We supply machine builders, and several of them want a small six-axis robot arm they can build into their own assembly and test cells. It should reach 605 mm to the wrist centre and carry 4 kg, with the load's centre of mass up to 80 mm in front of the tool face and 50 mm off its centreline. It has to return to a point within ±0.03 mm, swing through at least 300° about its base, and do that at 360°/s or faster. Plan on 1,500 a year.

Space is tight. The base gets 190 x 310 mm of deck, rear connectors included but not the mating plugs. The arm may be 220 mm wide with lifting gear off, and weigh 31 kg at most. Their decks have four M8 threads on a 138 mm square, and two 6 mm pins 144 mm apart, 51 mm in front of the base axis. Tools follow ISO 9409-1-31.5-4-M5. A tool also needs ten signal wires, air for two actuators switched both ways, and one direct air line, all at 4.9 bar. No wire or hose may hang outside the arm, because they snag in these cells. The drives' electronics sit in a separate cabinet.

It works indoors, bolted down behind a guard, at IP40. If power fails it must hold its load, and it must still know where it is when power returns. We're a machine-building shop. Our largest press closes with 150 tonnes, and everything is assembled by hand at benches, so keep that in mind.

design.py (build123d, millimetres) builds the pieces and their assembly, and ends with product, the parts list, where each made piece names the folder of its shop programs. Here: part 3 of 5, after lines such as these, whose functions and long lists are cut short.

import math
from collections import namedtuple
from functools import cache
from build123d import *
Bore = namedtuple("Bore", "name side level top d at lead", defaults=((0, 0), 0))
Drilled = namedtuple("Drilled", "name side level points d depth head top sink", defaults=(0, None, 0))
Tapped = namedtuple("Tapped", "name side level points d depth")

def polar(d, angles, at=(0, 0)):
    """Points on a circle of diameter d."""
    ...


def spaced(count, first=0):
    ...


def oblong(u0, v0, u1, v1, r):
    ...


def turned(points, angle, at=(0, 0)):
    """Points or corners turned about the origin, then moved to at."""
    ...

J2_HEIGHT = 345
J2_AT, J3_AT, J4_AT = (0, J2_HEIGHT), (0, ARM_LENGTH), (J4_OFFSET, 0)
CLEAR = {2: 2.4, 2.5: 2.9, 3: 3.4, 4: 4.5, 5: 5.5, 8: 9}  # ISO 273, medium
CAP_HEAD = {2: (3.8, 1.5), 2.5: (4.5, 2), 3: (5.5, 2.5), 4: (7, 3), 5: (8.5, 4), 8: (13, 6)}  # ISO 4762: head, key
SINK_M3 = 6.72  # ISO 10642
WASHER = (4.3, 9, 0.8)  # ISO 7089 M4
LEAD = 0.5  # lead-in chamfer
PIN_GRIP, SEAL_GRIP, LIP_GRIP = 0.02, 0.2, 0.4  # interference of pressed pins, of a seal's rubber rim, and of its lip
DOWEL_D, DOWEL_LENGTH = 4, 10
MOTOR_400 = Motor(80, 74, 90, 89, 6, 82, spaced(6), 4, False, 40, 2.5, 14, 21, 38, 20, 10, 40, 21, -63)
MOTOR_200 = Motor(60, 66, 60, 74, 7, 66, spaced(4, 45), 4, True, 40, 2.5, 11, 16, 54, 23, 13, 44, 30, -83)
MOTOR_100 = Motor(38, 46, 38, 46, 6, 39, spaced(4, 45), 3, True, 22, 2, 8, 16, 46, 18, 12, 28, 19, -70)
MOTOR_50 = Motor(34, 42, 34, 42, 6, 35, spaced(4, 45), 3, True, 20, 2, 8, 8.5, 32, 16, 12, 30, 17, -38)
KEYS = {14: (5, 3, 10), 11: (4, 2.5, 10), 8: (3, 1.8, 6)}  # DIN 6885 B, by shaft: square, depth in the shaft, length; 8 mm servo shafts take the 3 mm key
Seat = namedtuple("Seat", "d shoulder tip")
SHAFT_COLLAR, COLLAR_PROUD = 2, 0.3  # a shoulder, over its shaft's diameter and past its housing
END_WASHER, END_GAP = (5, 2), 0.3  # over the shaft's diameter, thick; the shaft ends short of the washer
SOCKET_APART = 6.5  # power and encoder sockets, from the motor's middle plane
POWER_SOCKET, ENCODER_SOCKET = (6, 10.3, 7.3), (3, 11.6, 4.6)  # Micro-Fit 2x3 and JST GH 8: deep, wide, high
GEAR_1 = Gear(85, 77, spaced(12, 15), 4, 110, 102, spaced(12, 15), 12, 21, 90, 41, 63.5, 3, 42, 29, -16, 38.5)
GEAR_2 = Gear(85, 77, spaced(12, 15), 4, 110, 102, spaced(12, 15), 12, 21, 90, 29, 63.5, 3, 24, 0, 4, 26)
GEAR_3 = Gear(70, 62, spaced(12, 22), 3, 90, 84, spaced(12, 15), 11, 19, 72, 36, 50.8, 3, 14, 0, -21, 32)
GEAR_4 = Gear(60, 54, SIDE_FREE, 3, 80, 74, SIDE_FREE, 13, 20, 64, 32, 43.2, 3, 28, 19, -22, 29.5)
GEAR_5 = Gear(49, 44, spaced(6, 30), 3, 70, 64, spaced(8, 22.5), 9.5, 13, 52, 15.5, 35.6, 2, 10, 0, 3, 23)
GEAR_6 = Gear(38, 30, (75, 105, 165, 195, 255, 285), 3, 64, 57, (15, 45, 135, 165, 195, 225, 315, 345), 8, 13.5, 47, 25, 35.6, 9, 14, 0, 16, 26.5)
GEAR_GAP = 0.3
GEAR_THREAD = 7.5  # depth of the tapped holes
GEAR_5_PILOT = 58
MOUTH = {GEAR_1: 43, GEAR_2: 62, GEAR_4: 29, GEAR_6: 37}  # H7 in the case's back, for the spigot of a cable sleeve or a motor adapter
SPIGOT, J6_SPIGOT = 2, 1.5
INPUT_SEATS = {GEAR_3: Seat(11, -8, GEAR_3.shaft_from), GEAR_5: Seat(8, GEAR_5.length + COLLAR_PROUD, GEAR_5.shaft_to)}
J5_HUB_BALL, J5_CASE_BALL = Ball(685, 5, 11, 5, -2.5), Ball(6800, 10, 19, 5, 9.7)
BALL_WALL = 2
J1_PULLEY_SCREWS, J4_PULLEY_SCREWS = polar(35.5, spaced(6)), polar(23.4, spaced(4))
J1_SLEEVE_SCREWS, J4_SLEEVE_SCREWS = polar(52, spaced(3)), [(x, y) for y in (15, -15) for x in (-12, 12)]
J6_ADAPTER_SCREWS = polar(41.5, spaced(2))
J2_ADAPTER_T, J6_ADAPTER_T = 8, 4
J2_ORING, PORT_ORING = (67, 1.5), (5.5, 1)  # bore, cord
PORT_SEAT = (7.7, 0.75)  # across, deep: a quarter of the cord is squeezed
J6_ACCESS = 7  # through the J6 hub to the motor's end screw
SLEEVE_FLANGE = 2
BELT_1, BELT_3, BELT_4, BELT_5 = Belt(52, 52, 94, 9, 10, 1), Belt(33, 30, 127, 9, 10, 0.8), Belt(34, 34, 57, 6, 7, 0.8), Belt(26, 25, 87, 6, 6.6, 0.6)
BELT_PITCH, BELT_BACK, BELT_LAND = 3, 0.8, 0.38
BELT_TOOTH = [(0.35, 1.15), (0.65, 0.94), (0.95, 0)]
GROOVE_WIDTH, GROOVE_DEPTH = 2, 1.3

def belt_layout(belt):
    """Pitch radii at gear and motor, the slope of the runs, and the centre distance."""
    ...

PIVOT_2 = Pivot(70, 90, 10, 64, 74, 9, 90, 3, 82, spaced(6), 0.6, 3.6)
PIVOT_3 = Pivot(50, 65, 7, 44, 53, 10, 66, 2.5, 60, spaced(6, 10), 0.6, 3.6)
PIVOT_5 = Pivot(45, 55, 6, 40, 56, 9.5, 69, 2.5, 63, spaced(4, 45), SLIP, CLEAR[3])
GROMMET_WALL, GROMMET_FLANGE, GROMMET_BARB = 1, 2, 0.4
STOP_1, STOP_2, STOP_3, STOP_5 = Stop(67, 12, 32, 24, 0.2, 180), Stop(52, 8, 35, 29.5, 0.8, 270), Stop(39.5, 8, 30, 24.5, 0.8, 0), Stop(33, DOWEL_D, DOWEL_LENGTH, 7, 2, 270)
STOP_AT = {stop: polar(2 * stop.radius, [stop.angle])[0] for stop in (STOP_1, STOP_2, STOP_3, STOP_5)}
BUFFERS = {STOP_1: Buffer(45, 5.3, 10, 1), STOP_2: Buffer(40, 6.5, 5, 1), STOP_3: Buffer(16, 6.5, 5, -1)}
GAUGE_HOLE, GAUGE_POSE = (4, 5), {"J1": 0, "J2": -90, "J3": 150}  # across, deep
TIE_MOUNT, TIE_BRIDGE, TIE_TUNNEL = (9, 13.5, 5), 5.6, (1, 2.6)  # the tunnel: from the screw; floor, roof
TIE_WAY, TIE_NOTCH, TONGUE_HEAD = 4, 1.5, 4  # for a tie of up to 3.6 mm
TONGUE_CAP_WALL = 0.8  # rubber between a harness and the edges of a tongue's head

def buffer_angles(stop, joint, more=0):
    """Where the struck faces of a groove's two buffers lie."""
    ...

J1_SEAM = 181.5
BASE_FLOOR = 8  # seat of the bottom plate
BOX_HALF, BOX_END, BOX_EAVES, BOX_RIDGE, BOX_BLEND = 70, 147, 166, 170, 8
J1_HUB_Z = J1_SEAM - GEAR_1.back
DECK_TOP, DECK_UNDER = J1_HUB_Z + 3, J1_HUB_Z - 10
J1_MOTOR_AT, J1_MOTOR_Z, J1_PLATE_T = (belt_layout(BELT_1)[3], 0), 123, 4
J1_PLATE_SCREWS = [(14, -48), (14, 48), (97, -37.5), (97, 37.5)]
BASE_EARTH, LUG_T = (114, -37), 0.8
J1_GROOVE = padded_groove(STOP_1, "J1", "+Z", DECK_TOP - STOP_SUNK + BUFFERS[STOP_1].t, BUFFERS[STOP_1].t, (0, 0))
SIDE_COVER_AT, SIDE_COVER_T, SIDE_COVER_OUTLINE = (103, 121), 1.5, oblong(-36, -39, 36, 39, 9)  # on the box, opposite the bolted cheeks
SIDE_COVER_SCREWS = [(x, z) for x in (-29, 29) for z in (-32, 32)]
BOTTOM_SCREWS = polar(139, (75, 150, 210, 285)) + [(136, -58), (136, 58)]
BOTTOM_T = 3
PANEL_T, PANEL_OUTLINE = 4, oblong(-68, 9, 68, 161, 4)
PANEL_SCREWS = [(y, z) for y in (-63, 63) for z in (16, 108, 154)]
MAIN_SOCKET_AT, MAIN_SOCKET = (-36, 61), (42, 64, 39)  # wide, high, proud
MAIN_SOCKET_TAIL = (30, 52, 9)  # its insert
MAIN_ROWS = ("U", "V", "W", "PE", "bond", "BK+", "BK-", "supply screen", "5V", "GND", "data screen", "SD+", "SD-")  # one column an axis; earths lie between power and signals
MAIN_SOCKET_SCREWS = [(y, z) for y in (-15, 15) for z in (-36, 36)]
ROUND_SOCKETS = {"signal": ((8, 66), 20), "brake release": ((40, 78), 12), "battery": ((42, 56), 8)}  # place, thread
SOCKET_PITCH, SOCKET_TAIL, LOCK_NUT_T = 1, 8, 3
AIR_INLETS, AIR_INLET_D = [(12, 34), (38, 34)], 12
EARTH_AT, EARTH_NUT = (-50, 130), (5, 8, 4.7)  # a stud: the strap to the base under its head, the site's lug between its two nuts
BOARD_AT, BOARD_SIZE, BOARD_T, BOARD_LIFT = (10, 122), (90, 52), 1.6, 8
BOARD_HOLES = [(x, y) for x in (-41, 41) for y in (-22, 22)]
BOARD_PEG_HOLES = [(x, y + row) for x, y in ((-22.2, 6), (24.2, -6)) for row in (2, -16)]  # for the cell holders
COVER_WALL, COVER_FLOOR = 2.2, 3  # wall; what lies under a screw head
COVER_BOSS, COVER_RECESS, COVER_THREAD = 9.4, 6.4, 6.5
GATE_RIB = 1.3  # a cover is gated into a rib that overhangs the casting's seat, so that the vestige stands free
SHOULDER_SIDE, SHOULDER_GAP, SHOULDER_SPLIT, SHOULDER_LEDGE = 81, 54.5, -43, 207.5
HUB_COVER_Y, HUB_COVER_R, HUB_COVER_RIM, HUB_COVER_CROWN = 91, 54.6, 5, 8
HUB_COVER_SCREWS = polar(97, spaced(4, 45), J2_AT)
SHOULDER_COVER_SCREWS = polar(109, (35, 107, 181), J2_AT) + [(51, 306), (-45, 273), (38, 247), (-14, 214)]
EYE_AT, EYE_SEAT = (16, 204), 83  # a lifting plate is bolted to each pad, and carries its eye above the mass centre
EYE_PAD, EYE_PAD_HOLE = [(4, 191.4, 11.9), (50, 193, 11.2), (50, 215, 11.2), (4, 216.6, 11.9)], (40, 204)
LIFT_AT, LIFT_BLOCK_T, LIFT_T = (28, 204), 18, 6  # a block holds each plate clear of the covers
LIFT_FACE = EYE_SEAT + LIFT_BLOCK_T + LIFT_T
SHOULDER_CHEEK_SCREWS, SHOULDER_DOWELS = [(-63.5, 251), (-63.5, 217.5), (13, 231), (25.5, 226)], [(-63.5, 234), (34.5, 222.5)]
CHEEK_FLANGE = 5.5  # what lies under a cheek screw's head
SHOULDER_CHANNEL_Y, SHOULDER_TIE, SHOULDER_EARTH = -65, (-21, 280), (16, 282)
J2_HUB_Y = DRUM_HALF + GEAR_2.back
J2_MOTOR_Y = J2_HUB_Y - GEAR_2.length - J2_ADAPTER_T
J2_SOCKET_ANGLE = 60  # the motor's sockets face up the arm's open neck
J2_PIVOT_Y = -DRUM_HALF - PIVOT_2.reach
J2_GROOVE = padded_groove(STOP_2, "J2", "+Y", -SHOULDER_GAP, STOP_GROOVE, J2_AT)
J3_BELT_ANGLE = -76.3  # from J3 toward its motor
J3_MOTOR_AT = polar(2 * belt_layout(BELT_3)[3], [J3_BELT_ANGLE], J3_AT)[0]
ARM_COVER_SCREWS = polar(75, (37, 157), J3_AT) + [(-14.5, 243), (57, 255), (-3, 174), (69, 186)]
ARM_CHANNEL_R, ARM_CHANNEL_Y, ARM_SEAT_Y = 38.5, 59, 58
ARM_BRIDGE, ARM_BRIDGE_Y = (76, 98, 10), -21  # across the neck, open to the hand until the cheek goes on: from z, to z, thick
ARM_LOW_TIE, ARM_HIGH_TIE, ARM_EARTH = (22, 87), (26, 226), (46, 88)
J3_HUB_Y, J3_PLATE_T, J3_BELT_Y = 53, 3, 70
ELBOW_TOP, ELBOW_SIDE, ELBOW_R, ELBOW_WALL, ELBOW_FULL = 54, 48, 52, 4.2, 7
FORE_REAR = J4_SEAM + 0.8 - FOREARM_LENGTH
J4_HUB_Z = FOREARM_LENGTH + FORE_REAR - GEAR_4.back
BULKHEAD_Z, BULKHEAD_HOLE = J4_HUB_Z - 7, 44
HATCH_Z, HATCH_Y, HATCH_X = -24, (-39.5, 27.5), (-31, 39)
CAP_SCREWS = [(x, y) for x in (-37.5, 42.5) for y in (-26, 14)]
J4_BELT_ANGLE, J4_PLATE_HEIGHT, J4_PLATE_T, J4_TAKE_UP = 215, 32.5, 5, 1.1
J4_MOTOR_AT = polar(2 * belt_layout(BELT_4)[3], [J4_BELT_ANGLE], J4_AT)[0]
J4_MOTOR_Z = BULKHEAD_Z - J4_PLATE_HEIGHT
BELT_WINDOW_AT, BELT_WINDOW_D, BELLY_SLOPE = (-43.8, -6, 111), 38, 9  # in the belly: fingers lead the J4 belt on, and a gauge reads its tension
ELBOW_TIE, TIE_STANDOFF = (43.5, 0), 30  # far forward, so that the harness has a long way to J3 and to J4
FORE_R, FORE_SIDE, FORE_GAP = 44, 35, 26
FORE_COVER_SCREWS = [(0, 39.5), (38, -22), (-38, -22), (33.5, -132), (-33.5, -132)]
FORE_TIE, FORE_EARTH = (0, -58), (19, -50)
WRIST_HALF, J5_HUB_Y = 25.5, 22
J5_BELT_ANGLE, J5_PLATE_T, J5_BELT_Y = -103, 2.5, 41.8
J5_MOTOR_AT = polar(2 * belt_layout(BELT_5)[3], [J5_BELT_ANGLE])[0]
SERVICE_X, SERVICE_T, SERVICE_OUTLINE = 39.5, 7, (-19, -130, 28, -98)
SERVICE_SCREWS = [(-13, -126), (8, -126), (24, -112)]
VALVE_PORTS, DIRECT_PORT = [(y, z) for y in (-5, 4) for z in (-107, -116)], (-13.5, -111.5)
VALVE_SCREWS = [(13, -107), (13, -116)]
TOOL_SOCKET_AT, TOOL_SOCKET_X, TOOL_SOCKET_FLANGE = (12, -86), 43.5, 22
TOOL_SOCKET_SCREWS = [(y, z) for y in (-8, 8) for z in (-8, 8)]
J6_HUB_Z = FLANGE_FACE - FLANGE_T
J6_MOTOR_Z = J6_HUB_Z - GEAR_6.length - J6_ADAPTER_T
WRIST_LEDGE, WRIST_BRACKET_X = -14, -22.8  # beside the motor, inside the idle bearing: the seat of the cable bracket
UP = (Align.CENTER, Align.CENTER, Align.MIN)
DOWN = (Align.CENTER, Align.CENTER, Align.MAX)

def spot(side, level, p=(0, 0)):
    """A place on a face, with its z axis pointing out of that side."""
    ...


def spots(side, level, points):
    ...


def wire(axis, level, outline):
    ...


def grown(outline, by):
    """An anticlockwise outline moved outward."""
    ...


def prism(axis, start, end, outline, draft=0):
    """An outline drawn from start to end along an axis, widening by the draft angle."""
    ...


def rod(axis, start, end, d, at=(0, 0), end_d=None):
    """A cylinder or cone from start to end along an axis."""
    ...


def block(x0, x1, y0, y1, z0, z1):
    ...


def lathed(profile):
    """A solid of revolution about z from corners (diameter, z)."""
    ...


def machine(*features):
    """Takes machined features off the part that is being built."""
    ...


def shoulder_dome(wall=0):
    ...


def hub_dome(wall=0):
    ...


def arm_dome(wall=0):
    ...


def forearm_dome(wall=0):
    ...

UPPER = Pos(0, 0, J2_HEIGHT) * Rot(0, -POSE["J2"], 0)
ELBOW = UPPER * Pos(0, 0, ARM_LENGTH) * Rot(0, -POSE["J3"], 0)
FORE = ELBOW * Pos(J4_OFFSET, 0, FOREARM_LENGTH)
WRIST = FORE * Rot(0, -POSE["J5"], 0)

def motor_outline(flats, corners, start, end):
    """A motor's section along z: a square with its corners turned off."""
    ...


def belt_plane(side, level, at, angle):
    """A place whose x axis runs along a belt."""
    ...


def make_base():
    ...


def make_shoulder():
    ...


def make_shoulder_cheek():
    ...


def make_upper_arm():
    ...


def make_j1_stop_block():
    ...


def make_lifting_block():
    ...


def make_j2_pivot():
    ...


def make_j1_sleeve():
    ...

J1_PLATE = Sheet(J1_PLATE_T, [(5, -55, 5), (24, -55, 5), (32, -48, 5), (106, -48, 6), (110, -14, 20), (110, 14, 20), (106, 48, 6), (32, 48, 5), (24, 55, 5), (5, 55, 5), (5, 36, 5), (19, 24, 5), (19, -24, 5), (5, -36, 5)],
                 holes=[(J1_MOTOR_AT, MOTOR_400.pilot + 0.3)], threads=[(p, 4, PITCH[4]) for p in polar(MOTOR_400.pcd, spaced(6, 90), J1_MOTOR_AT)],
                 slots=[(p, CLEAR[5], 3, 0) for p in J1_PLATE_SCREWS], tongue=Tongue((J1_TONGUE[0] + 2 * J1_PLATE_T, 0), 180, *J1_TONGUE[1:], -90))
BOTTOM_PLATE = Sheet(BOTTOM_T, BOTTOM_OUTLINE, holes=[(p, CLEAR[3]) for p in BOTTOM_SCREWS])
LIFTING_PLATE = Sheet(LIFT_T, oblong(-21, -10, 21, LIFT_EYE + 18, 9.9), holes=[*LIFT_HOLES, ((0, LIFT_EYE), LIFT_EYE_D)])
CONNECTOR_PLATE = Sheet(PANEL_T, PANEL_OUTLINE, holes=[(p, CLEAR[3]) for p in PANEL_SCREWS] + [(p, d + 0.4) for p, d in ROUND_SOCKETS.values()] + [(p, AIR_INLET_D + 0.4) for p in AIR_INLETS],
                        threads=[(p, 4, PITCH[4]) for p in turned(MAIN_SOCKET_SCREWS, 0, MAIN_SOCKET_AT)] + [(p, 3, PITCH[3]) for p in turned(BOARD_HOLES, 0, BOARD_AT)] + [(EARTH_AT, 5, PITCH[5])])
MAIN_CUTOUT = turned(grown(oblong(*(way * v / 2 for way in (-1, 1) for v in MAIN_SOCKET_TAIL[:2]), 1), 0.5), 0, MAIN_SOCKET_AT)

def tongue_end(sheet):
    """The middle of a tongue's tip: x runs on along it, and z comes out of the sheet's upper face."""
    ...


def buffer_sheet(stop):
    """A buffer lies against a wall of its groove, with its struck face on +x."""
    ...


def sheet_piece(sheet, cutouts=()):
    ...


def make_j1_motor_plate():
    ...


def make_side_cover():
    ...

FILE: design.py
def make_j1_stop_buffer():
    return sheet_piece(buffer_sheet(STOP_1))


def make_j2_stop_buffer():
    return sheet_piece(buffer_sheet(STOP_2))


def make_j3_stop_buffer():
    return sheet_piece(buffer_sheet(STOP_3))


def make_bottom_plate():
    return sheet_piece(BOTTOM_PLATE)


def make_lifting_plate():
    return sheet_piece(LIFTING_PLATE)


def make_connector_plate():
    return sheet_piece(CONNECTOR_PLATE, [MAIN_CUTOUT])


SERVICE_SHAPE = oblong(*SERVICE_OUTLINE, 4)
SERVICE_CUTS = [Drilled("screw holes", "+Z", SERVICE_T, SERVICE_SCREWS, CLEAR[3], SERVICE_T + 1),
                Drilled("manifold screw holes", "+Z", SERVICE_T, VALVE_SCREWS, CLEAR[3], SERVICE_T + 1, sink=SINK_M3),
                Tapped("air ports", "+Z", SERVICE_T, VALVE_PORTS + [DIRECT_PORT], 5, SERVICE_T + 1.7),
                *(Bore("O-ring seat", "-Z", PORT_SEAT[1], 0, PORT_SEAT[0], p) for p in VALVE_PORTS)]


def make_service_panel():
    with BuildPart() as panel:
        extrude(Face(wire("Z", 0, SERVICE_SHAPE)), SERVICE_T)
        machine(*SERVICE_CUTS)
    return panel.part


# ================================================================ mouldings
GATE_RIB_END = {hub_dome: (38, J2_HEIGHT), shoulder_dome: (41, J2_HEIGHT), arm_dome: (66, J3_MOTOR_AT[1])}  # x, z; from there the rib runs along +x into the wall


def faces_beside(shape):
    """The faces that meet in each edge."""
    beside = {}
    for face in shape.faces():
        for edge in face.edges():
            beside.setdefault(edge, []).append(face)
    return beside


def creases(shape, angle):
    """The edges at which the surface turns by more than that angle, with their faces."""
    return {edge: faces for edge, faces in faces_beside(shape).items() if len(faces) == 2 and faces[0].normal_at(edge @ 0.5).get_angle(faces[1].normal_at(edge @ 0.5)) > angle}


def cover_boss(dome, at):
    """The two at the square end of a forearm cover fill their corners."""
    if dome is forearm_dome and at[1] < FORE_REAR + COVER_BOSS:
        (x, z), r = at, COVER_BOSS / 2
        x0, x1 = sorted((x - math.copysign(r, x), math.copysign(FORE_R + r, x)))
        return prism("Y", -2, 24, oblong(x0, FORE_REAR - r, x1, z + r, r), 1)
    return rod("Y", -2, 24, COVER_BOSS, at, COVER_BOSS + 0.9)


def cover_hollows(dome, screws):
    """What the core forms, and what the cavity's pins form."""
    with BuildPart() as room:
        add(dome(COVER_WALL))
        add([cover_boss(dome, p) for p in screws], mode=Mode.SUBTRACT)
        if dome is forearm_dome:  # it takes the knocks beside the tool, so its inside corners are rounded
            fillet([edge for edge in creases(room.part, 30) if edge.center().Y > 0.5], COVER_WALL / 2)
            for x, z in screws[-2:]:  # the filled corners are cored out
                add(prism("Y", 5.5, -0.2, turned(oblong(-0.8, -2.4, 0.8, 2.4, 0.6), 0, (x + math.copysign(COVER_RECESS / 2 + 2.1, x), z)), 1))
        if dome in GATE_RIB_END:
            add(prism("Y", -2, 24, turned(oblong(0, -GATE_RIB / 2, 25, GATE_RIB / 2, 0.3), 0, GATE_RIB_END[dome]), 0.6), mode=Mode.SUBTRACT)
    recess = lathed([(0, -0.5), (CLEAR[3], -0.5), (CLEAR[3] + 0.1, COVER_FLOOR), (COVER_RECESS, COVER_FLOOR), (COVER_RECESS + 0.7, 23), (0, 23)])
    return room.part, [place * recess for place in spots("+Y", 0, screws)]


@cache
def cover(dome, *screws):
    room, recesses = cover_hollows(dome, screws)
    with BuildPart() as shell:
        add(dome())
        add([room, *recesses], mode=Mode.SUBTRACT)
    return shell.part


def make_far_shoulder_cover():
    return cover(hub_dome, *HUB_COVER_SCREWS)


def make_near_shoulder_cover():
    return mirror(cover(shoulder_dome, *SHOULDER_COVER_SCREWS), Plane.XZ)


def make_far_arm_cover():
    return cover(arm_dome, *ARM_COVER_SCREWS)


def make_near_arm_cover():
    return mirror(make_far_arm_cover(), Plane.XZ)


def make_forearm_cover():
    return cover(forearm_dome, *FORE_COVER_SCREWS)


@cache
def cap_dome(wall=0):
    """The elbow's round back between its side walls; like a cover it lies on y = 0, and z runs along J3."""
    with BuildPart() as dome:
        add(rod("Z", -60, 60, 2 * (ELBOW_R - 0.1 - wall), (ELBOW_TOP - ELBOW_R, HATCH_Z)))
        gap = -3 if wall else 0.3
        add(prism("Y", -1 if wall else 0, 35, oblong(-60, HATCH_Y[0] + gap, 60, HATCH_Y[1] - gap, 0), -0.6), mode=Mode.INTERSECT)
    return dome.part


def make_elbow_cap():
    return cover(cap_dome, *CAP_SCREWS)


def make_backup_board():
    with BuildPart() as board:
        with BuildSketch():
            Rectangle(*BOARD_SIZE)
            with Locations(*BOARD_HOLES):
                Circle(1.6, mode=Mode.SUBTRACT)
            with Locations(*BOARD_PEG_HOLES):
                Circle(1.3, mode=Mode.SUBTRACT)
        extrude(amount=BOARD_T)
    return board.part

# ================================================================ bought units
def hexagon(flats, start, end):
    return prism("Z", start, end, [(*p, 0) for p in polar(flats / math.cos(math.pi / 6), spaced(6))])


def keyway(d, start, end, over=0.2):
    """The room of a key on the +x side of a shaft, in shaft and hub."""
    square, deep, _ = KEYS[d]
    return block(d / 2 - deep, d / 2 - deep + square + over, -square / 2, square / 2, start, end)


def shaft_end(seat):
    """What a keyed seat takes off a shaft: the step, the keyway and the end thread."""
    back = math.copysign(1, seat.shoulder - seat.tip)
    return [rod("Z", seat.shoulder, seat.tip, 2 * seat.d) - rod("Z", seat.shoulder, seat.tip, seat.d),
            keyway(seat.d, seat.tip, seat.tip + back * KEYS[seat.d][2]), rod("Z", seat.tip, seat.tip + back * GEAR_THREAD, 3)]


def motor_seat(m):
    return Seat(m.shaft, m.pilot_h + COLLAR_PROUD, m.shaft_l)


@cache
def make_key(d):
    """As it lies in a shaft that ends on z = 0."""
    with BuildPart() as key:
        add(keyway(d, -KEYS[d][2], 0, 0))
    return key.part


@cache
def make_end_washer(d):
    over, thick = END_WASHER
    with BuildPart() as washer:
        Cylinder((d + over) / 2, thick, align=UP)
        machine(Drilled("screw hole", "+Z", thick, [(0, 0)], CLEAR[3], thick + 1, sink=SINK_M3))
    return washer.part


def socket_mouths(m):
    return [block(m.socket_x - deep, m.socket_x + 1, y - wide / 2, y + wide / 2, m.socket_z - high / 2, m.socket_z + high / 2)
            for y, (deep, wide, high) in ((SOCKET_APART, POWER_SOCKET), (-SOCKET_APART, ENCODER_SOCKET))]


@cache
def make_motor_stator(m):
    """A servomotor's face lies on z = 0, its shaft points up, its sockets face +x."""
    with BuildPart() as stator:
        add([motor_outline(m.flats, m.corners, -m.stator, -m.flange_t), motor_outline(m.flange_flats, m.flange_d, -m.flange_t, 0), rod("Z", 0, m.pilot_h, m.pilot)])
        add([rod("Z", -m.flange_t, 0, m.screw if m.tapped else CLEAR[m.screw], p) for p in polar(m.pcd, m.angles)], mode=Mode.SUBTRACT)
        add([rod("Z", -m.stator, m.pilot_h, m.shaft + SHAFT_COLLAR + 1), rod("Z", 3 - m.stator, -m.flange_t, m.corners / 2 + 1)], mode=Mode.SUBTRACT)
    return stator.part


@cache
def make_motor_rotor(m):
    with BuildPart() as rotor:
        add([rod("Z", -m.stator - m.brake - 3, m.shaft_l, m.shaft), rod("Z", 3.5 - m.stator, -m.flange_t - 0.5, m.corners / 2), rod("Z", -m.stator - 2, -m.stator - 0.4, m.corners / 2)])
        add(rod("Z", -m.stator - 1, m.shaft_l, m.shaft + SHAFT_COLLAR))
        add(shaft_end(motor_seat(m)), mode=Mode.SUBTRACT)
    return rotor.part


@cache
def make_motor_brake(m):
    with BuildPart() as brake:
        add(motor_outline(m.flats, m.corners, -m.stator - m.brake, -m.stator))
        add([rod("Z", -m.stator - m.brake, 0, m.shaft + 1), rod("Z", -m.stator - 2.2, 0, m.corners / 2 + 0.6), *socket_mouths(m)], mode=Mode.SUBTRACT)
    return brake.part


@cache
def make_motor_encoder(m):
    top, end = -m.stator - m.brake, -m.stator - m.brake - m.encoder
    with BuildPart() as encoder:
        add(rod("Z", end, top, m.encoder_d))
        chamfer(encoder.edges().sort_by(Axis.Z)[0], 2)
        if m.socket_z < top:
            add(block(0, m.socket_x, -2 * SOCKET_APART, 2 * SOCKET_APART, end + 0.5, top))
        add([rod("Z", top - 3.5, top, m.shaft + 1), *socket_mouths(m)], mode=Mode.SUBTRACT)
    return encoder.part


BACK_THREADS = {GEAR_1: (3, J1_SLEEVE_SCREWS), GEAR_2: (4, polar(MOTOR_400.pcd, MOTOR_400.angles)), GEAR_4: (3, J4_SLEEVE_SCREWS), GEAR_6: (2.5, J6_ADAPTER_SCREWS)}
INPUT_THREADS = {GEAR_1: (3, J1_PULLEY_SCREWS), GEAR_4: (2, J4_PULLEY_SCREWS)}
DIRECT_DRIVE = {GEAR_2: (MOTOR_400, J2_ADAPTER_T), GEAR_6: (MOTOR_50, J6_ADAPTER_T)}
WAVE_WEB = 3  # between a motor shaft's end and its end screw


def make_gear_hub(g):
    """Circular spline on the inner ring of the crossed roller bearing; in the J6 cup unit, output flange and flexspline."""
    gap = 2 * GEAR_GAP
    with BuildPart() as hub:
        if g is GEAR_6:
            add(lathed([(J6_ACCESS, -2), (12, -2), (12, 0), (g.hub_d, 0), (g.hub_d, g.lid), (g.mesh_d, g.lid), (g.mesh_d, g.length - 2), (g.mesh_d - 1, g.length - 2), (g.mesh_d - 1, g.lid), (J6_ACCESS, g.lid)]))
        else:
            end = g.back - 3 - GEAR_GAP
            add(lathed([(g.shaft_d + gap, 0), (g.hub_d - 0.6, 0), (g.hub_d, 0.3), (g.hub_d, end), (g.mesh_d + gap, end), (g.mesh_d + gap, g.lid), (g.shaft_d + gap, g.lid)]))
        if g is GEAR_5:  # a closed cup for the input's inner bearing
            b = J5_HUB_BALL
            add(rod("Z", b.z - 1.2, b.z + b.width, b.od + 2 * BALL_WALL))
            add([rod("Z", b.z, b.z + b.width, b.od), rod("Z", b.z - 0.4, b.z, b.od - 2)], mode=Mode.SUBTRACT)
        add([rod("Z", 0, GEAR_THREAD, g.screw, p) for p in polar(g.hub_pcd, g.hub_angles)], mode=Mode.SUBTRACT)
    return hub.part


def make_gear_case(g):
    """Outer bearing ring, flexspline and cover; in the J6 cup unit, outer ring and circular spline."""
    gap, wall = 2 * GEAR_GAP, max(g.back, g.length - 8.5)
    outside = [(g.hub_d + gap, g.front), (g.od, g.front), (g.od, g.back), (g.body_d, g.back), (g.body_d, g.length - LEAD), (g.body_d - 2 * LEAD, g.length)]
    mouth = MOUTH.get(g, g.shaft_d + gap)
    with BuildPart() as case:
        if g is GEAR_6:
            add(lathed(outside + [(mouth, g.length), (mouth, g.length - SPIGOT), (g.mesh_d + gap, g.length - SPIGOT), (g.mesh_d + gap, g.lid + GEAR_GAP), (g.hub_d + gap, g.lid + GEAR_GAP)]))
        else:
            add(lathed(outside + [(mouth, g.length), (mouth, wall), (g.mesh_d - 1, wall), (g.mesh_d - 1, g.lid + GEAR_GAP), (g.mesh_d, g.lid + GEAR_GAP), (g.mesh_d, g.back - 3), (g.hub_d + gap, g.back - 3)]))
        if g is GEAR_6:  # ordered with two flats, which let it pass between the forearm's cheeks
            Box(2 * g.od, 2 * WRIST_HALF, 4 * g.length, mode=Mode.INTERSECT)
        if g is GEAR_5:
            add(rod("Z", g.front - 5, g.front, GEAR_5_PILOT) - rod("Z", 0, g.front, g.hub_d + gap))
            b = J5_CASE_BALL
            add(rod("Z", b.z, g.length, b.od + 2 * BALL_WALL))
            add([rod("Z", b.z, b.z + b.width, b.od), rod("Z", b.z, g.length, b.od - 2)], mode=Mode.SUBTRACT)
        if g is GEAR_2:  # groove for the O-ring
            add(rod("Z", g.length - 1.15, g.length, J2_ORING[0] + 3.7) - rod("Z", 0, g.length, J2_ORING[0] - 0.7), mode=Mode.SUBTRACT)
        add([rod("Z", g.front, g.back, CLEAR[g.screw], p) for p in polar(g.pcd, g.angles)], mode=Mode.SUBTRACT)
        if g in BACK_THREADS:
            add([rod("Z", g.length - GEAR_THREAD, g.length, BACK_THREADS[g][0], p) for p in BACK_THREADS[g][1]], mode=Mode.SUBTRACT)
    return case.part


def shaft_tip(g):
    """Where the shaft of a directly coupled motor ends in its gear."""
    motor, adapter = DIRECT_DRIVE[g]
    return g.length + adapter - motor.shaft_l


def make_wave_generator(g):
    cam = g.shaft_from + 0.5 if g is GEAR_6 else g.lid + 1
    with BuildPart() as wave:
        add([rod("Z", g.shaft_from, g.shaft_to, g.shaft_d), rod("Z", cam, cam + 6, g.mesh_d - 1 - 2 * GEAR_GAP)])
        if g in INPUT_THREADS:
            add([rod("Z", g.shaft_from, g.shaft_to, g.bore)] + [rod("Z", g.shaft_from, g.shaft_from + GEAR_THREAD, INPUT_THREADS[g][0], p) for p in INPUT_THREADS[g][1]], mode=Mode.SUBTRACT)
        elif g in DIRECT_DRIVE:  # a keyed bore, and a seat for the end screw
            d, tip = DIRECT_DRIVE[g][0].shaft, shaft_tip(g)
            add([rod("Z", tip, g.shaft_to, d), keyway(d, tip, g.shaft_to), rod("Z", 0, tip, CLEAR[3]), rod("Z", 0, tip - WAVE_WEB, 7)], mode=Mode.SUBTRACT)
        else:
            add(shaft_end(INPUT_SEATS[g]), mode=Mode.SUBTRACT)
        if g is GEAR_5:  # the inner journal, and a shoulder for each bearing
            a, b = J5_HUB_BALL, J5_CASE_BALL
            add([rod("Z", a.z, cam, a.journal), rod("Z", a.z + a.width, cam, a.journal + 1.5), rod("Z", cam, b.z, b.journal + 2)])
    return wave.part


def make_pulley(belt, teeth, flanged, shaft):
    """The belt runs on z = 0. It sits on a keyed seat, or is centred by a collar on a gear's hollow shaft and screwed to its end."""
    d, half = teeth * BELT_PITCH / math.pi - 2 * BELT_LAND, belt.face / 2
    with BuildPart() as pulley:
        with BuildSketch():
            Circle(d / 2)
            with PolarLocations(d / 2, teeth):
                SlotOverall(2 * GROOVE_DEPTH, GROOVE_WIDTH, mode=Mode.SUBTRACT)
        extrude(amount=half, both=True)
        if flanged:
            add([rod("Z", way * half, way * (half + belt.rim), d + 3) for way in (-1, 1)])
        if isinstance(shaft, Seat):
            end = shaft.tip + END_GAP
            add(rod("Z", shaft.shoulder, end, shaft.d + 8))
            Hole(shaft.d / 2)
            add([keyway(shaft.d, shaft.shoulder, end), rod("Z", end, end + 5, shaft.d + END_WASHER[0] + 0.5)], mode=Mode.SUBTRACT)
        else:
            face, (screw, points) = half + belt.rim, INPUT_THREADS[shaft]
            add(rod("Z", face, face + SPIGOT + LEAD, shaft.shaft_d + 5))
            Hole(shaft.bore / 2)
            machine(Bore("pilot", "+Z", face, face + SPIGOT + LEAD, shaft.shaft_d, lead=LEAD), Drilled("screw holes", "+Z", face, points, CLEAR[screw], 2 * face))
    return pulley.part


def along_belt(belt, s, h):
    """The point s along the loop, clockwise from the top of the gear's pulley, and h outside the pitch line."""
    r1, r2, a, centres = belt_layout(belt)
    run, wrap = centres * math.cos(a), r2 * (math.pi - 2 * a)
    if s < run:
        return (r1 + h) * math.sin(a) + s * math.cos(a), (r1 + h) * math.cos(a) - s * math.sin(a)
    if s < run + wrap:
        return polar(2 * (r2 + h), [90 - math.degrees(a + (s - run) / r2)], (centres, 0))[0]
    if (s := s - run - wrap) < run:
        return centres + (r2 + h) * math.sin(a) - s * math.cos(a), -(r2 + h) * math.cos(a) - s * math.sin(a)
    return polar(2 * (r1 + h), [math.degrees(a - (s - run) / r1) - 90])[0]


def make_belt(belt):
    r1, r2, a, centres = belt_layout(belt)
    tooth = [(-u, deep) for u, deep in BELT_TOOTH[::-1]] + BELT_TOOTH
    tops = [polar(2 * (r + BELT_BACK), [90 - math.degrees(a)], (x, 0))[0] for r, x in ((r1, 0), (r2, centres))]
    bottoms = [(x, -y) for x, y in tops]
    with BuildPart() as loop:
        with BuildLine() as back:
            Line(*tops)
            ThreePointArc(tops[1], (centres + r2 + BELT_BACK, 0), bottoms[1])
            Line(*bottoms[::-1])
            ThreePointArc(bottoms[0], (-r1 - BELT_BACK, 0), tops[0])
        teeth = Wire.make_polygon([along_belt(belt, (k + 0.5) * BELT_PITCH + u, -BELT_LAND - deep) for k in range(belt.teeth) for u, deep in tooth])
        extrude(Face(back.wire(), [teeth]), amount=belt.width / 2, both=True)
    return loop.part


def make_bearing_ring(p, inner):
    middle = p.journal + 0.3 * (p.od - p.journal)
    with BuildPart() as ring:
        Cylinder(middle / 2 if inner else p.od / 2, p.width, align=UP)
        Hole(p.journal / 2 if inner else middle / 2 + 0.1)
        chamfer(ring.edges().filter_by(GeomType.CIRCLE), 0.3)
    return ring.part


def make_lip_seal(shaft, bore, width):
    with BuildPart() as seal:
        add(lathed([(shaft + 2, 0), (bore + SEAL_GRIP, 0), (bore + SEAL_GRIP, width), (bore - 2, width), (bore - 2, 1), (shaft + 4, 1), (shaft + 2, width),
                    (shaft - LIP_GRIP, width), (shaft - LIP_GRIP, width - 1)]))
    return seal.part


def make_o_ring(bore, cord):
    with BuildPart() as ring:
        Torus((bore + cord) / 2, cord / 2)
    return ring.part


@cache
def make_screw(kind, d, length):
    head, key = CAP_HEAD[d]
    with BuildPart() as screw:
        Cylinder(d / 2, length, align=DOWN)
        if kind == "Screw":
            Cylinder(head / 2, d, align=UP)
        if kind == "Countersunk screw":
            Cone(d / 2, SINK_M3 / 2, (SINK_M3 - d) / 2, align=DOWN)
        add({"Screw": hexagon(key, 0.45 * d, d), "Countersunk screw": hexagon(2, -1.3, 0)}[kind], mode=Mode.SUBTRACT)
    return screw.part


def make_nut(d, flats, high):
    with BuildPart() as nut:
        add(hexagon(flats, 0, high))
        Hole(d / 2)
    return nut.part


def make_dowel(d=DOWEL_D, length=DOWEL_LENGTH):
    with BuildPart() as dowel:
        Cylinder(d / 2, length, align=UP)
        chamfer(dowel.edges().filter_by(GeomType.CIRCLE), d / 10)
    return dowel.part


def make_diamond_pin():
    """Its upper half bears only across x, so the pitch to its round mate may stray."""
    with BuildPart() as pin:
        add(make_dowel())
        add([prism("Z", DOWEL_LENGTH / 2, DOWEL_LENGTH, turned([(0.3, -2.2, 0), (3, -2.2, 0), (3, 2.2, 0), (0.3, 2.2, 0), (1.6, 0, 0)], angle)) for angle in (0, 180)], mode=Mode.SUBTRACT)
    return pin.part


def make_washer():
    """ISO 7089 M4."""
    bore, across, thick = WASHER
    with BuildPart() as washer:
        Cylinder(across / 2, thick, align=UP)
        Hole(bore / 2)
    return washer.part


def make_window_plug():
    """A blind grommet; its flange lies on z = 0, and its barb catches behind the wall."""
    d, wall = BELT_WINDOW_D, ELBOW_WALL
    with BuildPart() as plug:
        add(lathed([(0, 1.5), (d + 3, 1.5), (d + 6, 0), (d + SEAL_GRIP, 0), (d + SEAL_GRIP, -wall), (d + 1.6, -wall), (d - 1, -wall - 1), (d - 4, -wall - 1), (d - 4, 0), (0, 0)]))
    return plug.part


def make_standoff(d, length, stud=0):
    """Without a stud it is tapped at both ends."""
    with BuildPart() as standoff:
        add(hexagon(CAP_HEAD[d][0], 0, length))
        add(rod("Z", 0, -stud or 7, d), mode=Mode.ADD if stud else Mode.SUBTRACT)
        add(rod("Z", length - 7, length, d), mode=Mode.SUBTRACT)
    return standoff.part


def make_grease_plug():
    """Two barbed ribs, a tenth over the bore."""
    core, rib = J6_ACCESS - 0.4, J6_ACCESS + 0.8
    with BuildPart() as plug:
        add(lathed([(0, 0), (core, 0), (core, 1), (rib, 1), (core, 3), (core, 3.5), (rib, 3.5), (core, 5.5), (core, 6), (0, 6)]))
    return plug.part


def make_tie_mount():
    """A saddle on one screw; the cable lies on it along y, and the tie passes through a tunnel."""
    wide, long, high = TIE_MOUNT
    with BuildPart() as mount:
        add(prism("Z", 0, high, oblong(-wide / 2, -wide / 2, wide / 2, long - wide / 2, 2.2)))
        with Locations((0, 0, high)):
            CounterBoreHole(CLEAR[3] / 2, 3, 3.2)
        add(block(-wide, wide, TIE_BRIDGE - TIE_WAY / 2, TIE_BRIDGE + TIE_WAY / 2, *TIE_TUNNEL), mode=Mode.SUBTRACT)
    return mount.part


def make_tongue_cap(sheet):
    """It is stretched over a tongue's head, whose tip lies on x = 0."""
    t, width, wall = sheet.t, sheet.tongue.width, TONGUE_CAP_WALL
    with BuildPart() as cap:
        add(prism("X", -TONGUE_HEAD, wall, grown(oblong(-width / 2, -t / 2, width / 2, t / 2, 0.2), wall)))
        Box(TONGUE_HEAD, width - SEAL_GRIP, t - SEAL_GRIP, align=(Align.MAX, Align.CENTER, Align.CENTER), mode=Mode.SUBTRACT)
    return cap.part


def make_grommet(p):
    """Lines a pivot's bore; its flange lies under z = 0, and its barb catches behind the pivot's end."""
    wall, end, body = GROMMET_WALL, p.flange_t + p.reach + p.width, p.bore + SEAL_GRIP
    flange, clear = p.bore + 2 * GROMMET_FLANGE, p.bore - 2 * wall
    with BuildPart() as grommet:
        add(lathed([(clear, 0), (p.bore, -wall), (flange, -wall), (flange, 0), (body, 0), (body, end), (p.bore + 2 * GROMMET_BARB, end), (p.bore - wall, end + wall), (clear, end)]))
    return grommet.part


def make_gauge_plug():
    """It closes the J3 gauge hole; its head lies on z = 0."""
    d = GAUGE_HOLE[0]
    with BuildPart() as plug:
        add(lathed([(0, 1.5), (d + 3, 1.5), (d + 3, 0), (d + SEAL_GRIP, 0), (d + SEAL_GRIP, -4), (d - 1, -5), (0, -5)]))
    return plug.part


def make_main_socket():
    wide, high, proud = MAIN_SOCKET
    with BuildPart() as socket:
        add([prism("Z", 0, 4, oblong(-wide / 2, -41, wide / 2, 41, 4)), prism("Z", 4, proud, oblong(-wide / 2, -high / 2, wide / 2, high / 2, 3))])
        Box(*MAIN_SOCKET_TAIL, align=DOWN)
        add(prism("Z", proud - 14, proud, oblong(3 - wide / 2, 3 - high / 2, wide / 2 - 3, high / 2 - 3, 2)), mode=Mode.SUBTRACT)
        add([rod("Z", 0, 4, CLEAR[4], p) for p in MAIN_SOCKET_SCREWS], mode=Mode.SUBTRACT)
        with Locations((0, 0, proud - 14)), GridLocations(4, 4, 6, len(MAIN_ROWS)):
            Cylinder(0.6, 8, align=UP)
    return socket.part


@cache
def make_lock_nut(d):
    return make_nut(d, d + 3, LOCK_NUT_T)


def make_round_socket(d):
    """Its collar lies behind the plate, so it goes in and out with its wires on."""
    with BuildPart() as socket:
        add([rod("Z", -SOCKET_TAIL, 13, d), hexagon(d + 3, -PANEL_T - 3, -PANEL_T)])
        add(rod("Z", 5, 13, d - 2.5), mode=Mode.SUBTRACT)
    return socket.part


def make_tool_socket():
    half = TOOL_SOCKET_FLANGE / 2
    with BuildPart() as socket:
        add([prism("Z", 0, 4, oblong(-half, -half, half, half, 3)), rod("Z", 4, 13, 15), rod("Z", -8, 0, 12.6)])
        add([rod("Z", 7, 13, 12)] + [rod("Z", 0, 4, CLEAR[2.5], p) for p in TOOL_SOCKET_SCREWS], mode=Mode.SUBTRACT)
    return socket.part


def make_air_inlet():
    """PT 1/4 outside, a push-in port for 4 mm hose inside."""
    with BuildPart() as inlet:
        add([hexagon(17, 0, 14), rod("Z", -SOCKET_TAIL, 0, AIR_INLET_D)])
        add([rod("Z", 3, 14, 13.2), rod("Z", -SOCKET_TAIL, 3, 2.5)], mode=Mode.SUBTRACT)
    return inlet.part


def make_port_plug():
    with BuildPart() as plug:
        add([rod("Z", -3, 0, 5), rod("Z", 0, 3.5, 7.5)])
        add(hexagon(2.5, 1, 3.5), mode=Mode.SUBTRACT)
    return plug.part


BARB_DROP, BARB_REACH = 7.3, 8.5  # hose barbs under the service panel
MANIFOLD, MANIFOLD_PORT = (-9, 17, -121, -103, -10.5), (-1, -101.5)
VALVE, VALVES_AT = (34, 8.6, 12), [(0.5, z) for _, z in VALVE_SCREWS]


def make_hose_elbow():
    with BuildPart() as elbow:
        add([rod("Z", -10, 0, 7), rod("Z", 0, 3, 5), rod("Y", 0, BARB_REACH, 2.5, (0, -BARB_DROP))])
        add([rod("Z", -8.5, 3, 2.2), rod("Y", 0, BARB_REACH, 1.7, (0, -BARB_DROP))], mode=Mode.SUBTRACT)
    return elbow.part


def make_valve_manifold():
    """In the service panel's coordinates; its four outlets meet the panel's ports."""
    with BuildPart() as manifold:
        add([block(*MANIFOLD, 0), rod("Y", MANIFOLD[3], MANIFOLD_PORT[1], 6, (MANIFOLD_PORT[0], -BARB_DROP))])
        add([rod("Z", MANIFOLD[4], 0, 2.5, p) for p in VALVE_PORTS] + [rod("Z", -6.5, 0, 3, p) for p in VALVE_SCREWS], mode=Mode.SUBTRACT)
        add(rod("Y", MANIFOLD[2] + 3, MANIFOLD_PORT[1], 1.8, (MANIFOLD_PORT[0], -BARB_DROP)), mode=Mode.SUBTRACT)
    return manifold.part


def make_valve():
    with BuildPart() as valve:
        Box(*VALVE, align=DOWN)
        chamfer(valve.edges().group_by(Axis.Z)[0], 1)
    return valve.part


# ================================================================ places of the drives
J1_BELT_Z, J4_BELT_Z = (hub + g.shaft_from - belt.face / 2 - belt.rim for hub, g, belt in ((J1_HUB_Z, GEAR_1, BELT_1), (J4_HUB_Z, GEAR_4, BELT_4)))
BELT_1_AT = belt_plane("+Z", J1_BELT_Z, (0, 0), 0)
BELT_3_AT = UPPER * belt_plane("+Y", J3_BELT_Y, J3_AT, J3_BELT_ANGLE)
BELT_4_AT = ELBOW * belt_plane("+Z", J4_BELT_Z, J4_AT, J4_BELT_ANGLE)
BELT_5_AT = FORE * belt_plane("+Y", J5_BELT_Y, (0, 0), J5_BELT_ANGLE)
MOTOR_AT = {1: Pos(*J1_MOTOR_AT, J1_MOTOR_Z) * Rot(0, 0, 90), 2: UPPER * spot("+Y", J2_MOTOR_Y) * Rot(0, 0, -J2_SOCKET_ANGLE), 3: UPPER * belt_plane("+Y", ARM_SEAT_Y, J3_MOTOR_AT, J3_BELT_ANGLE),
            4: ELBOW * Pos(*J4_MOTOR_AT, J4_MOTOR_Z), 5: FORE * spot("+Y", FORE_SIDE, J5_MOTOR_AT), 6: WRIST * Pos(0, 0, J6_MOTOR_Z) * Rot(0, 0, -90)}
MOTORS = {1: MOTOR_400, 2: MOTOR_400, 3: MOTOR_200, 4: MOTOR_100, 5: MOTOR_50, 6: MOTOR_50}
CASE_AT = {1: Pos(0, 0, J1_HUB_Z), 2: UPPER * spot("-Y", J2_HUB_Y), 3: ELBOW * spot("-Y", J3_HUB_Y), 4: ELBOW * spot("+Z", J4_HUB_Z, J4_AT), 5: FORE * spot("+Y", J5_HUB_Y), 6: WRIST * spot("-Z", J6_HUB_Z)}
HUB_AT = {**CASE_AT, 2: spot("-Y", J2_HUB_Y, J2_AT), 3: UPPER * spot("-Y", J3_HUB_Y, J3_AT), 5: WRIST * spot("+Y", J5_HUB_Y)}
PIVOT_AT = {2: spot("-Y", J2_PIVOT_Y - PIVOT_2.flange_t, J2_AT), 3: UPPER * spot("-Y", -ARM_SEAT_Y - PIVOT_3.flange_t, J3_AT), 5: FORE * spot("-Y", -FORE_SIDE - PIVOT_5.flange_t)}
REAR_PANEL, SERVICE_PANEL = spot("+X", BOX_END), FORE * spot("+X", SERVICE_X)
BOARD = spot("-X", BOX_END - BOARD_LIFT, BOARD_AT)
TIE_AT = {"shoulder": spot("-Y", SHOULDER_CHANNEL_Y + 0.5, SHOULDER_TIE), "arm low": UPPER * spot("-Y", ARM_BRIDGE_Y, ARM_LOW_TIE),
          "arm high": UPPER * spot("-Y", -ARM_SEAT_Y, ARM_HIGH_TIE), "elbow": ELBOW * spot("-Z", BULKHEAD_Z - TIE_STANDOFF, ELBOW_TIE) * Rot(0, 0, 180),
          "forearm": FORE * spot("-Y", -FORE_SIDE, FORE_TIE)}
J1_PLATE_AT, TIE_BRACKET_AT, WRIST_BRACKET_AT = Pos(0, 0, J1_MOTOR_Z), CASE_AT[4] * Pos(0, 0, GEAR_4.length + SLEEVE_FLANGE), WRIST * spot("-Y", WRIST_LEDGE)
STOP_BLOCK, SIDE_PANEL = Pos(0, 0, J1_GROOVE.level), spot("+Y", BOX_HALF, SIDE_COVER_AT)
OVER = Rot(180, 0, 0)


def meshed(belt, place):
    """Places of the gear's and the motor's pulley, turned so that their grooves take the belt's teeth."""
    r1, r2, a, centres = belt_layout(belt)
    lead = (BELT_PITCH / 2 - centres * math.cos(a)) % BELT_PITCH
    return place * Rot(0, 0, 90 + math.degrees(BELT_PITCH / 2 / r1 - a)), place * Pos(centres, 0, 0) * Rot(0, 0, 90 - math.degrees(a + lead / r2))


def clocked(place, like):
    """The place turned about its z axis until its x axis lies as that of another."""
    return Plane(place.position, x_dir=Plane(like).x_dir, z_dir=Plane(place).z_dir).location


PULLEY_AT = {1: meshed(BELT_1, BELT_1_AT), 3: meshed(BELT_3, BELT_3_AT), 4: meshed(BELT_4, BELT_4_AT), 5: meshed(BELT_5, BELT_5_AT)}
ROTOR_AT = {n: clocked(place, PULLEY_AT[n][1]) if n in PULLEY_AT else place for n, place in MOTOR_AT.items()}
WAVE_AT = {n: clocked(place, PULLEY_AT[n][0] if n in PULLEY_AT else MOTOR_AT[n]) for n, place in CASE_AT.items()}


def seen_from(pulley, shaft, seat):
    """A shaft's keyed seat in its pulley's coordinates."""
    return Seat(seat.d, *(round((pulley.inverse() * shaft * Pos(0, 0, z)).position.Z, 2) for z in seat[1:]))


MOTOR_SEAT = {n: seen_from(PULLEY_AT[n][1], MOTOR_AT[n], motor_seat(MOTORS[n])) for n in PULLEY_AT}
GEAR_SEAT = {n: seen_from(PULLEY_AT[n][0], CASE_AT[n], INPUT_SEATS[g]) for n, g in ((3, GEAR_3), (5, GEAR_5))}
MOTOR_TIP = {n: ROTOR_AT[n] * Pos(0, 0, m.shaft_l) for n, m in MOTORS.items()}
GEAR_TIP = {n: PULLEY_AT[n][0] * Pos(0, 0, seat.tip) for n, seat in GEAR_SEAT.items()}
WASHER_ON, SCREW_ON = Pos(0, 0, END_GAP), Pos(0, 0, END_GAP + END_WASHER[1])

# ================================================================ assembly
# Each line fits the copies of one piece, and notes them under the body that carries them and under their role.
BODIES, ROLES, COUNTS, STANDARD = {}, {}, {}, {}


def fit(role, body, name, shape, *places):
    for place in places:
        COUNTS[name] = COUNTS.get(name, 0) + 1
        for copies in (BODIES.setdefault(body, []), ROLES.setdefault(role, [])):
            copies.append(f"{name}-{COUNTS[name]}")
    return [place * shape for place in places]


def screws(role, body, d, length, places, kind="Screw"):
    name = f"{kind} M{d}x{length}"
    STANDARD[name] = {"bought": {"Screw": "ISO4762", "Countersunk screw": "ISO10642"}[kind] + f" M{d}x{length}", "finish": "blackened steel"}
    return fit(role, body, name, make_screw(kind, d, length), *places)


def on(frame, side, level, points):
    return [frame * place for place in spots(side, level, points)]


def case_screws(n, g, under=0):
    return on(CASE_AT[n], "-Z", g.front - under, polar(g.pcd, g.angles))


def hub_screws(n, g, under):
    return on(HUB_AT[n], "-Z", -under, polar(g.hub_pcd, g.hub_angles))


def motor_screws(n, side, level):
    return on(MOTOR_AT[n], side, level, polar(MOTORS[n].pcd, MOTORS[n].angles))


def buffers(frame, stop, joint, groove):
    """The two of a groove are one piece, and one is turned over."""
    floor, top = groove.level, groove.level + BUFFERS[stop].t
    faces = [("-" + groove.side[1], top), (groove.side, floor)][::1 if groove.side == "+Z" else -1]
    return [frame * belt_plane(side, level, groove.at, angle) for (side, level), angle in zip(faces, buffer_angles(stop, joint))]


def second_dowel(frame, split, points):
    (x0, z0), (x1, z1) = points
    return frame * spot("-Y", split + DOWEL_LENGTH / 2, points[1]) * Rot(0, 0, math.degrees(math.atan2(z1 - z0, x1 - x0)))


def bearing_at(n, p):
    return PIVOT_AT[n] * OVER * Pos(0, 0, p.flange_t + p.reach)


if __name__ == "__main__":
    assembly = Compound(children=[
        *fit("base", "base", "Base", make_base(), Pos()),  # Base
        *fit("bottom plate", "base", "Bottom plate", make_bottom_plate(), Pos(0, 0, BASE_FLOOR - BOTTOM_T)),  # Bottom plate
        *screws("bottom plate screws", "base", 3, 8, spots("-Z", BASE_FLOOR - BOTTOM_T, BOTTOM_SCREWS)),  # Screw M3x8
        *fit("connector plate", "base", "Connector plate", make_connector_plate(), REAR_PANEL),  # Connector plate
        *screws("connector plate screws", "base", 3, 10, on(REAR_PANEL, "+Z", PANEL_T, PANEL_SCREWS)),  # Screw M3x10
        *fit("rear sockets", "base", "Main socket", make_main_socket(), REAR_PANEL * Pos(*MAIN_SOCKET_AT, PANEL_T)),  # Main socket
        *screws("main socket screws", "base", 4, 8, on(REAR_PANEL * Pos(*MAIN_SOCKET_AT), "+Z", PANEL_T + 4, MAIN_SOCKET_SCREWS)),  # Screw M4x8
        *fit("round sockets", "base", "Signal socket", make_round_socket(ROUND_SOCKETS["signal"][1]), REAR_PANEL * Pos(*ROUND_SOCKETS["signal"][0], PANEL_T)),  # Signal socket
        *fit("socket nuts", "base", "Lock nut M20", make_lock_nut(ROUND_SOCKETS["signal"][1]), REAR_PANEL * Pos(*ROUND_SOCKETS["signal"][0], PANEL_T)),  # Lock nut M20
        *fit("round sockets", "base", "Brake release socket", make_round_socket(ROUND_SOCKETS["brake release"][1]), REAR_PANEL * Pos(*ROUND_SOCKETS["brake release"][0], PANEL_T)),  # Brake release socket
        *fit("socket nuts", "base", "Lock nut M12", make_lock_nut(ROUND_SOCKETS["brake release"][1]), REAR_PANEL * Pos(*ROUND_SOCKETS["brake release"][0], PANEL_T)),  # Lock nut M12
        *fit("round sockets", "base", "Battery socket", make_round_socket(ROUND_SOCKETS["battery"][1]), REAR_PANEL * Pos(*ROUND_SOCKETS["battery"][0], PANEL_T)),  # Battery socket
        *fit("socket nuts", "base", "Lock nut M8", make_lock_nut(ROUND_SOCKETS["battery"][1]), REAR_PANEL * Pos(*ROUND_SOCKETS["battery"][0], PANEL_T)),  # Lock nut M8
        *fit("inlet nuts", "base", "Lock nut M12", make_lock_nut(AIR_INLET_D), *on(REAR_PANEL, "-Z", 0, AIR_INLETS)),  # Lock nut M12
        *fit("rear sockets", "base", "Air inlet", make_air_inlet(), *on(REAR_PANEL, "+Z", PANEL_T, AIR_INLETS)),  # Air inlet
        *screws("earth stud", "base", 5, 16, on(REAR_PANEL, "-Z", 0, [EARTH_AT])),  # Screw M5x16
        *fit("earth lock nut", "base", "Earth nut", make_nut(*EARTH_NUT), REAR_PANEL * Pos(*EARTH_AT, PANEL_T)),  # Earth nut
        *fit("earth terminal nut", "base", "Earth nut", make_nut(*EARTH_NUT), REAR_PANEL * Pos(*EARTH_AT, PANEL_T + EARTH_NUT[2])),  # Earth nut
        *fit("board standoffs", "base", "Board standoff", make_standoff(3, BOARD_LIFT, PANEL_T), *on(BOARD, "+Z", -BOARD_LIFT, BOARD_HOLES)),  # Board standoff
        *fit("backup board", "base", "Backup board", make_backup_board(), BOARD),  # Backup board
        *screws("board screws", "base", 3, 6, on(BOARD, "+Z", BOARD_T, BOARD_HOLES)),  # Screw M3x6
        *fit("side cover", "base", "Side cover", make_side_cover(), SIDE_PANEL),  # Side cover

        *screws("side cover screws", "base", 3, 8, on(SIDE_PANEL, "+Z", SIDE_COVER_T, SIDE_COVER_SCREWS)),  # Screw M3x8
        *screws("base earth screw", "base", 4, 10, spots("-Z", J1_MOTOR_Z + J1_PLATE_T, [BASE_EARTH])),  # Screw M4x10
        *fit("base stop", "base", "J1 stop block", make_j1_stop_block(), STOP_BLOCK),  # J1 stop block
        *fit("J1 buffers", "base", "J1 stop buffer", make_j1_stop_buffer(), *buffers(Pos(), STOP_1, "J1", J1_GROOVE)),  # J1 stop buffer
        *fit("J1 motor plate", "base", "J1 motor plate", make_j1_motor_plate(), J1_PLATE_AT),  # J1 motor plate
        *screws("J1 plate screws", "base", 5, 12, spots("-Z", J1_MOTOR_Z, J1_PLATE_SCREWS)),  # Screw M5x12
        *fit("J1 tongue cap", "base", "J1 tongue cap", make_tongue_cap(J1_PLATE), J1_PLATE_AT * tongue_end(J1_PLATE)),  # J1 tongue cap
        *fit("J1 motor", "base", "Servo 400 W stator", make_motor_stator(MOTOR_400), MOTOR_AT[1]),  # Servo 400 W stator
        *fit("J1 motor", "J1 rotor", "Servo 400 W rotor", make_motor_rotor(MOTOR_400), ROTOR_AT[1]),  # Servo 400 W rotor
        *fit("J1 motor", "base", "Servo 400 W brake", make_motor_brake(MOTOR_400), MOTOR_AT[1]),  # Servo 400 W brake
        *fit("J1 motor", "base", "Servo 400 W encoder", make_motor_encoder(MOTOR_400), MOTOR_AT[1]),  # Servo 400 W encoder
        *screws("J1 motor screws", "base", 4, 10, motor_screws(1, "-Z", -MOTOR_400.flange_t)),  # Screw M4x10
        *fit("J1 gear", "shoulder", "J1 gear case", make_gear_case(GEAR_1), CASE_AT[1]),  # J1 gear case
        *fit("J1 gear", "base", "J1 gear hub", make_gear_hub(GEAR_1), HUB_AT[1]),  # J1 gear hub
        *fit("J1 gear", "J1 input", "J1 wave generator", make_wave_generator(GEAR_1), WAVE_AT[1]),  # J1 wave generator
        *fit("J1 gear pulley", "J1 input", "J1 gear pulley", make_pulley(BELT_1, BELT_1.gear_teeth, True, GEAR_1), PULLEY_AT[1][0]),  # J1 gear pulley
        *screws("J1 gear pulley screws", "J1 input", 3, 16, on(PULLEY_AT[1][0], "-Z", -BELT_1.face / 2 - BELT_1.rim, J1_PULLEY_SCREWS)),  # Screw M3x16
        *fit("J1 motor pulley", "J1 rotor", "J1 motor pulley", make_pulley(BELT_1, BELT_1.motor_teeth, False, MOTOR_SEAT[1]), PULLEY_AT[1][1]),  # J1 motor pulley
        *fit("J1 motor key", "J1 rotor", "Key 5x10", make_key(MOTOR_SEAT[1].d), MOTOR_TIP[1]),  # Key 5x10
        *fit("J1 motor washer", "J1 rotor", "End washer 19", make_end_washer(MOTOR_SEAT[1].d), MOTOR_TIP[1] * WASHER_ON),  # End washer 19
        *screws("J1 motor pulley screw", "J1 rotor", 3, 8, [MOTOR_TIP[1] * SCREW_ON], "Countersunk screw"),  # Countersunk screw M3x8
        *fit("J1 belt", "base", "J1 belt", make_belt(BELT_1), BELT_1_AT),  # J1 belt
        *screws("J1 hub screws", "base", 4, 16, hub_screws(1, GEAR_1, J1_HUB_Z - DECK_UNDER)),  # Screw M4x16
        *fit("shoulder", "shoulder", "Shoulder", make_shoulder(), Pos()),  # Shoulder
        *screws("J1 case screws", "shoulder", 4, 16, case_screws(1, GEAR_1)),  # Screw M4x16
        *fit("J1 sleeve", "shoulder", "J1 sleeve", make_j1_sleeve(), CASE_AT[1] * spot("-Z", GEAR_1.length + SLEEVE_FLANGE)),  # J1 sleeve
        *screws("J1 sleeve screws", "shoulder", 3, 8, on(CASE_AT[1], "+Z", GEAR_1.length + SLEEVE_FLANGE, J1_SLEEVE_SCREWS)),  # Screw M3x8
        *fit("shoulder stop", "shoulder", "J1 stop pin", make_dowel(STOP_1.d, STOP_1.length), spot("-Z", J1_SEAM + STOP_1.sunk, STOP_AT[STOP_1])),  # J1 stop pin
        *fit("near lifting block", "shoulder", "Lifting block", make_lifting_block(), spot("-Y", -EYE_SEAT, LIFT_AT)),  # Lifting block
        *fit("near lifting plate", "shoulder", "Lifting plate", make_lifting_plate(), spot("-Y", -EYE_SEAT - LIFT_BLOCK_T, LIFT_AT)),  # Lifting plate
        *screws("near lifting screws", "shoulder", 8, 35, spots("-Y", -LIFT_FACE, [EYE_AT])),  # Screw M8x35
        *screws("near lifting screws", "shoulder", 5, 30, spots("-Y", -LIFT_FACE, [EYE_PAD_HOLE])),  # Screw M5x30
        *fit("far lifting block", "shoulder", "Lifting block", make_lifting_block(), spot("-Y", EYE_SEAT + LIFT_BLOCK_T, LIFT_AT)),  # Lifting block
        *fit("far lifting plate", "shoulder", "Lifting plate", make_lifting_plate(), spot("-Y", LIFT_FACE, LIFT_AT)),  # Lifting plate
        *screws("far lifting screws", "shoulder", 8, 35, spots("+Y", LIFT_FACE, [EYE_AT])),  # Screw M8x35
        *screws("far lifting screws", "shoulder", 5, 30, spots("+Y", LIFT_FACE, [EYE_PAD_HOLE])),  # Screw M5x30
        *fit("shoulder cheek", "shoulder", "Shoulder cheek", make_shoulder_cheek(), Pos()),  # Shoulder cheek
        *screws("shoulder cheek screws", "shoulder", 5, 16, spots("-Y", SHOULDER_SPLIT - CHEEK_FLANGE, SHOULDER_CHEEK_SCREWS)),  # Screw M5x16
        *fit("shoulder dowels", "shoulder", "Dowel", make_dowel(), spot("-Y", SHOULDER_SPLIT + DOWEL_LENGTH / 2, SHOULDER_DOWELS[0])),  # Dowel
        *fit("shoulder dowels", "shoulder", "Diamond pin", make_diamond_pin(), second_dowel(Pos(), SHOULDER_SPLIT, SHOULDER_DOWELS)),  # Diamond pin
        *fit("J2 buffers", "shoulder", "J2 stop buffer", make_j2_stop_buffer(), *buffers(Pos(), STOP_2, "J2", J2_GROOVE)),  # J2 stop buffer
        *fit("shoulder tie mount", "shoulder", "Tie mount", make_tie_mount(), TIE_AT["shoulder"]),  # Tie mount
        *screws("shoulder tie screw", "shoulder", 3, 6, [TIE_AT["shoulder"] * Pos(0, 0, TIE_MOUNT[2] - 3.2)]),  # Screw M3x6
        *screws("shoulder earth screw", "shoulder", 3, 5, spots("-Y", SHOULDER_CHANNEL_Y + 0.5, [SHOULDER_EARTH])),  # Screw M3x5
        *fit("near shoulder cover", "shoulder", "Near shoulder cover", make_near_shoulder_cover(), Pos(0, -SHOULDER_SIDE, 0)),  # Near shoulder cover
        *screws("near shoulder cover screws", "shoulder", 3, 8, spots("-Y", -SHOULDER_SIDE - COVER_FLOOR, SHOULDER_COVER_SCREWS)),  # Screw M3x8
        *fit("far shoulder cover", "shoulder", "Far shoulder cover", make_far_shoulder_cover(), Pos(0, HUB_COVER_Y, 0)),  # Far shoulder cover
        *screws("far shoulder cover screws", "shoulder", 3, 8, spots("+Y", HUB_COVER_Y + COVER_FLOOR, HUB_COVER_SCREWS)),  # Screw M3x8
        *fit("J2 gear", "upper arm", "J2 gear case", make_gear_case(GEAR_2), CASE_AT[2]),  # J2 gear case
        *fit("J2 gear", "shoulder", "J2 gear hub", make_gear_hub(GEAR_2), HUB_AT[2]),  # J2 gear hub
        *fit("J2 gear", "J2 rotor", "J2 wave generator", make_wave_generator(GEAR_2), WAVE_AT[2]),  # J2 wave generator
        *screws("J2 hub screws", "shoulder", 4, 12, hub_screws(2, GEAR_2, SHOULDER_SIDE - J2_HUB_Y)),  # Screw M4x12
        *fit("J2 pivot", "shoulder", "J2 pivot", make_j2_pivot(), PIVOT_AT[2] * OVER),  # J2 pivot
        *fit("J2 grommet", "shoulder", "J2 grommet", make_grommet(PIVOT_2), PIVOT_AT[2] * OVER),  # J2 grommet
        *screws("J2 pivot screws", "shoulder", 3, 8, on(PIVOT_AT[2], "+Z", 0, polar(PIVOT_2.pcd, PIVOT_2.angles))),  # Screw M3x8
        *fit("J2 bearing", "upper arm", "J2 bearing outer ring", make_bearing_ring(PIVOT_2, False), bearing_at(2, PIVOT_2)),  # J2 bearing outer ring
        *fit("J2 bearing", "shoulder", "J2 bearing inner ring", make_bearing_ring(PIVOT_2, True), bearing_at(2, PIVOT_2)),  # J2 bearing inner ring
        *fit("upper arm", "upper arm", "Upper arm", make_upper_arm(), UPPER),  # Upper arm
        *screws("J2 case screws", "upper arm", 4, 16, case_screws(2, GEAR_2)),  # Screw M4x16
        *fit("J2 motor", "upper arm", "Servo 400 W stator", make_motor_stator(MOTOR_400), MOTOR_AT[2]),  # Servo 400 W stator
        *fit("J2 motor", "J2 rotor", "Servo 400 W rotor", make_motor_rotor(MOTOR_400), ROTOR_AT[2]),  # Servo 400 W rotor
        *fit("J2 motor", "upper arm", "Servo 400 W brake", make_motor_brake(MOTOR_400), MOTOR_AT[2]),  # Servo 400 W brake
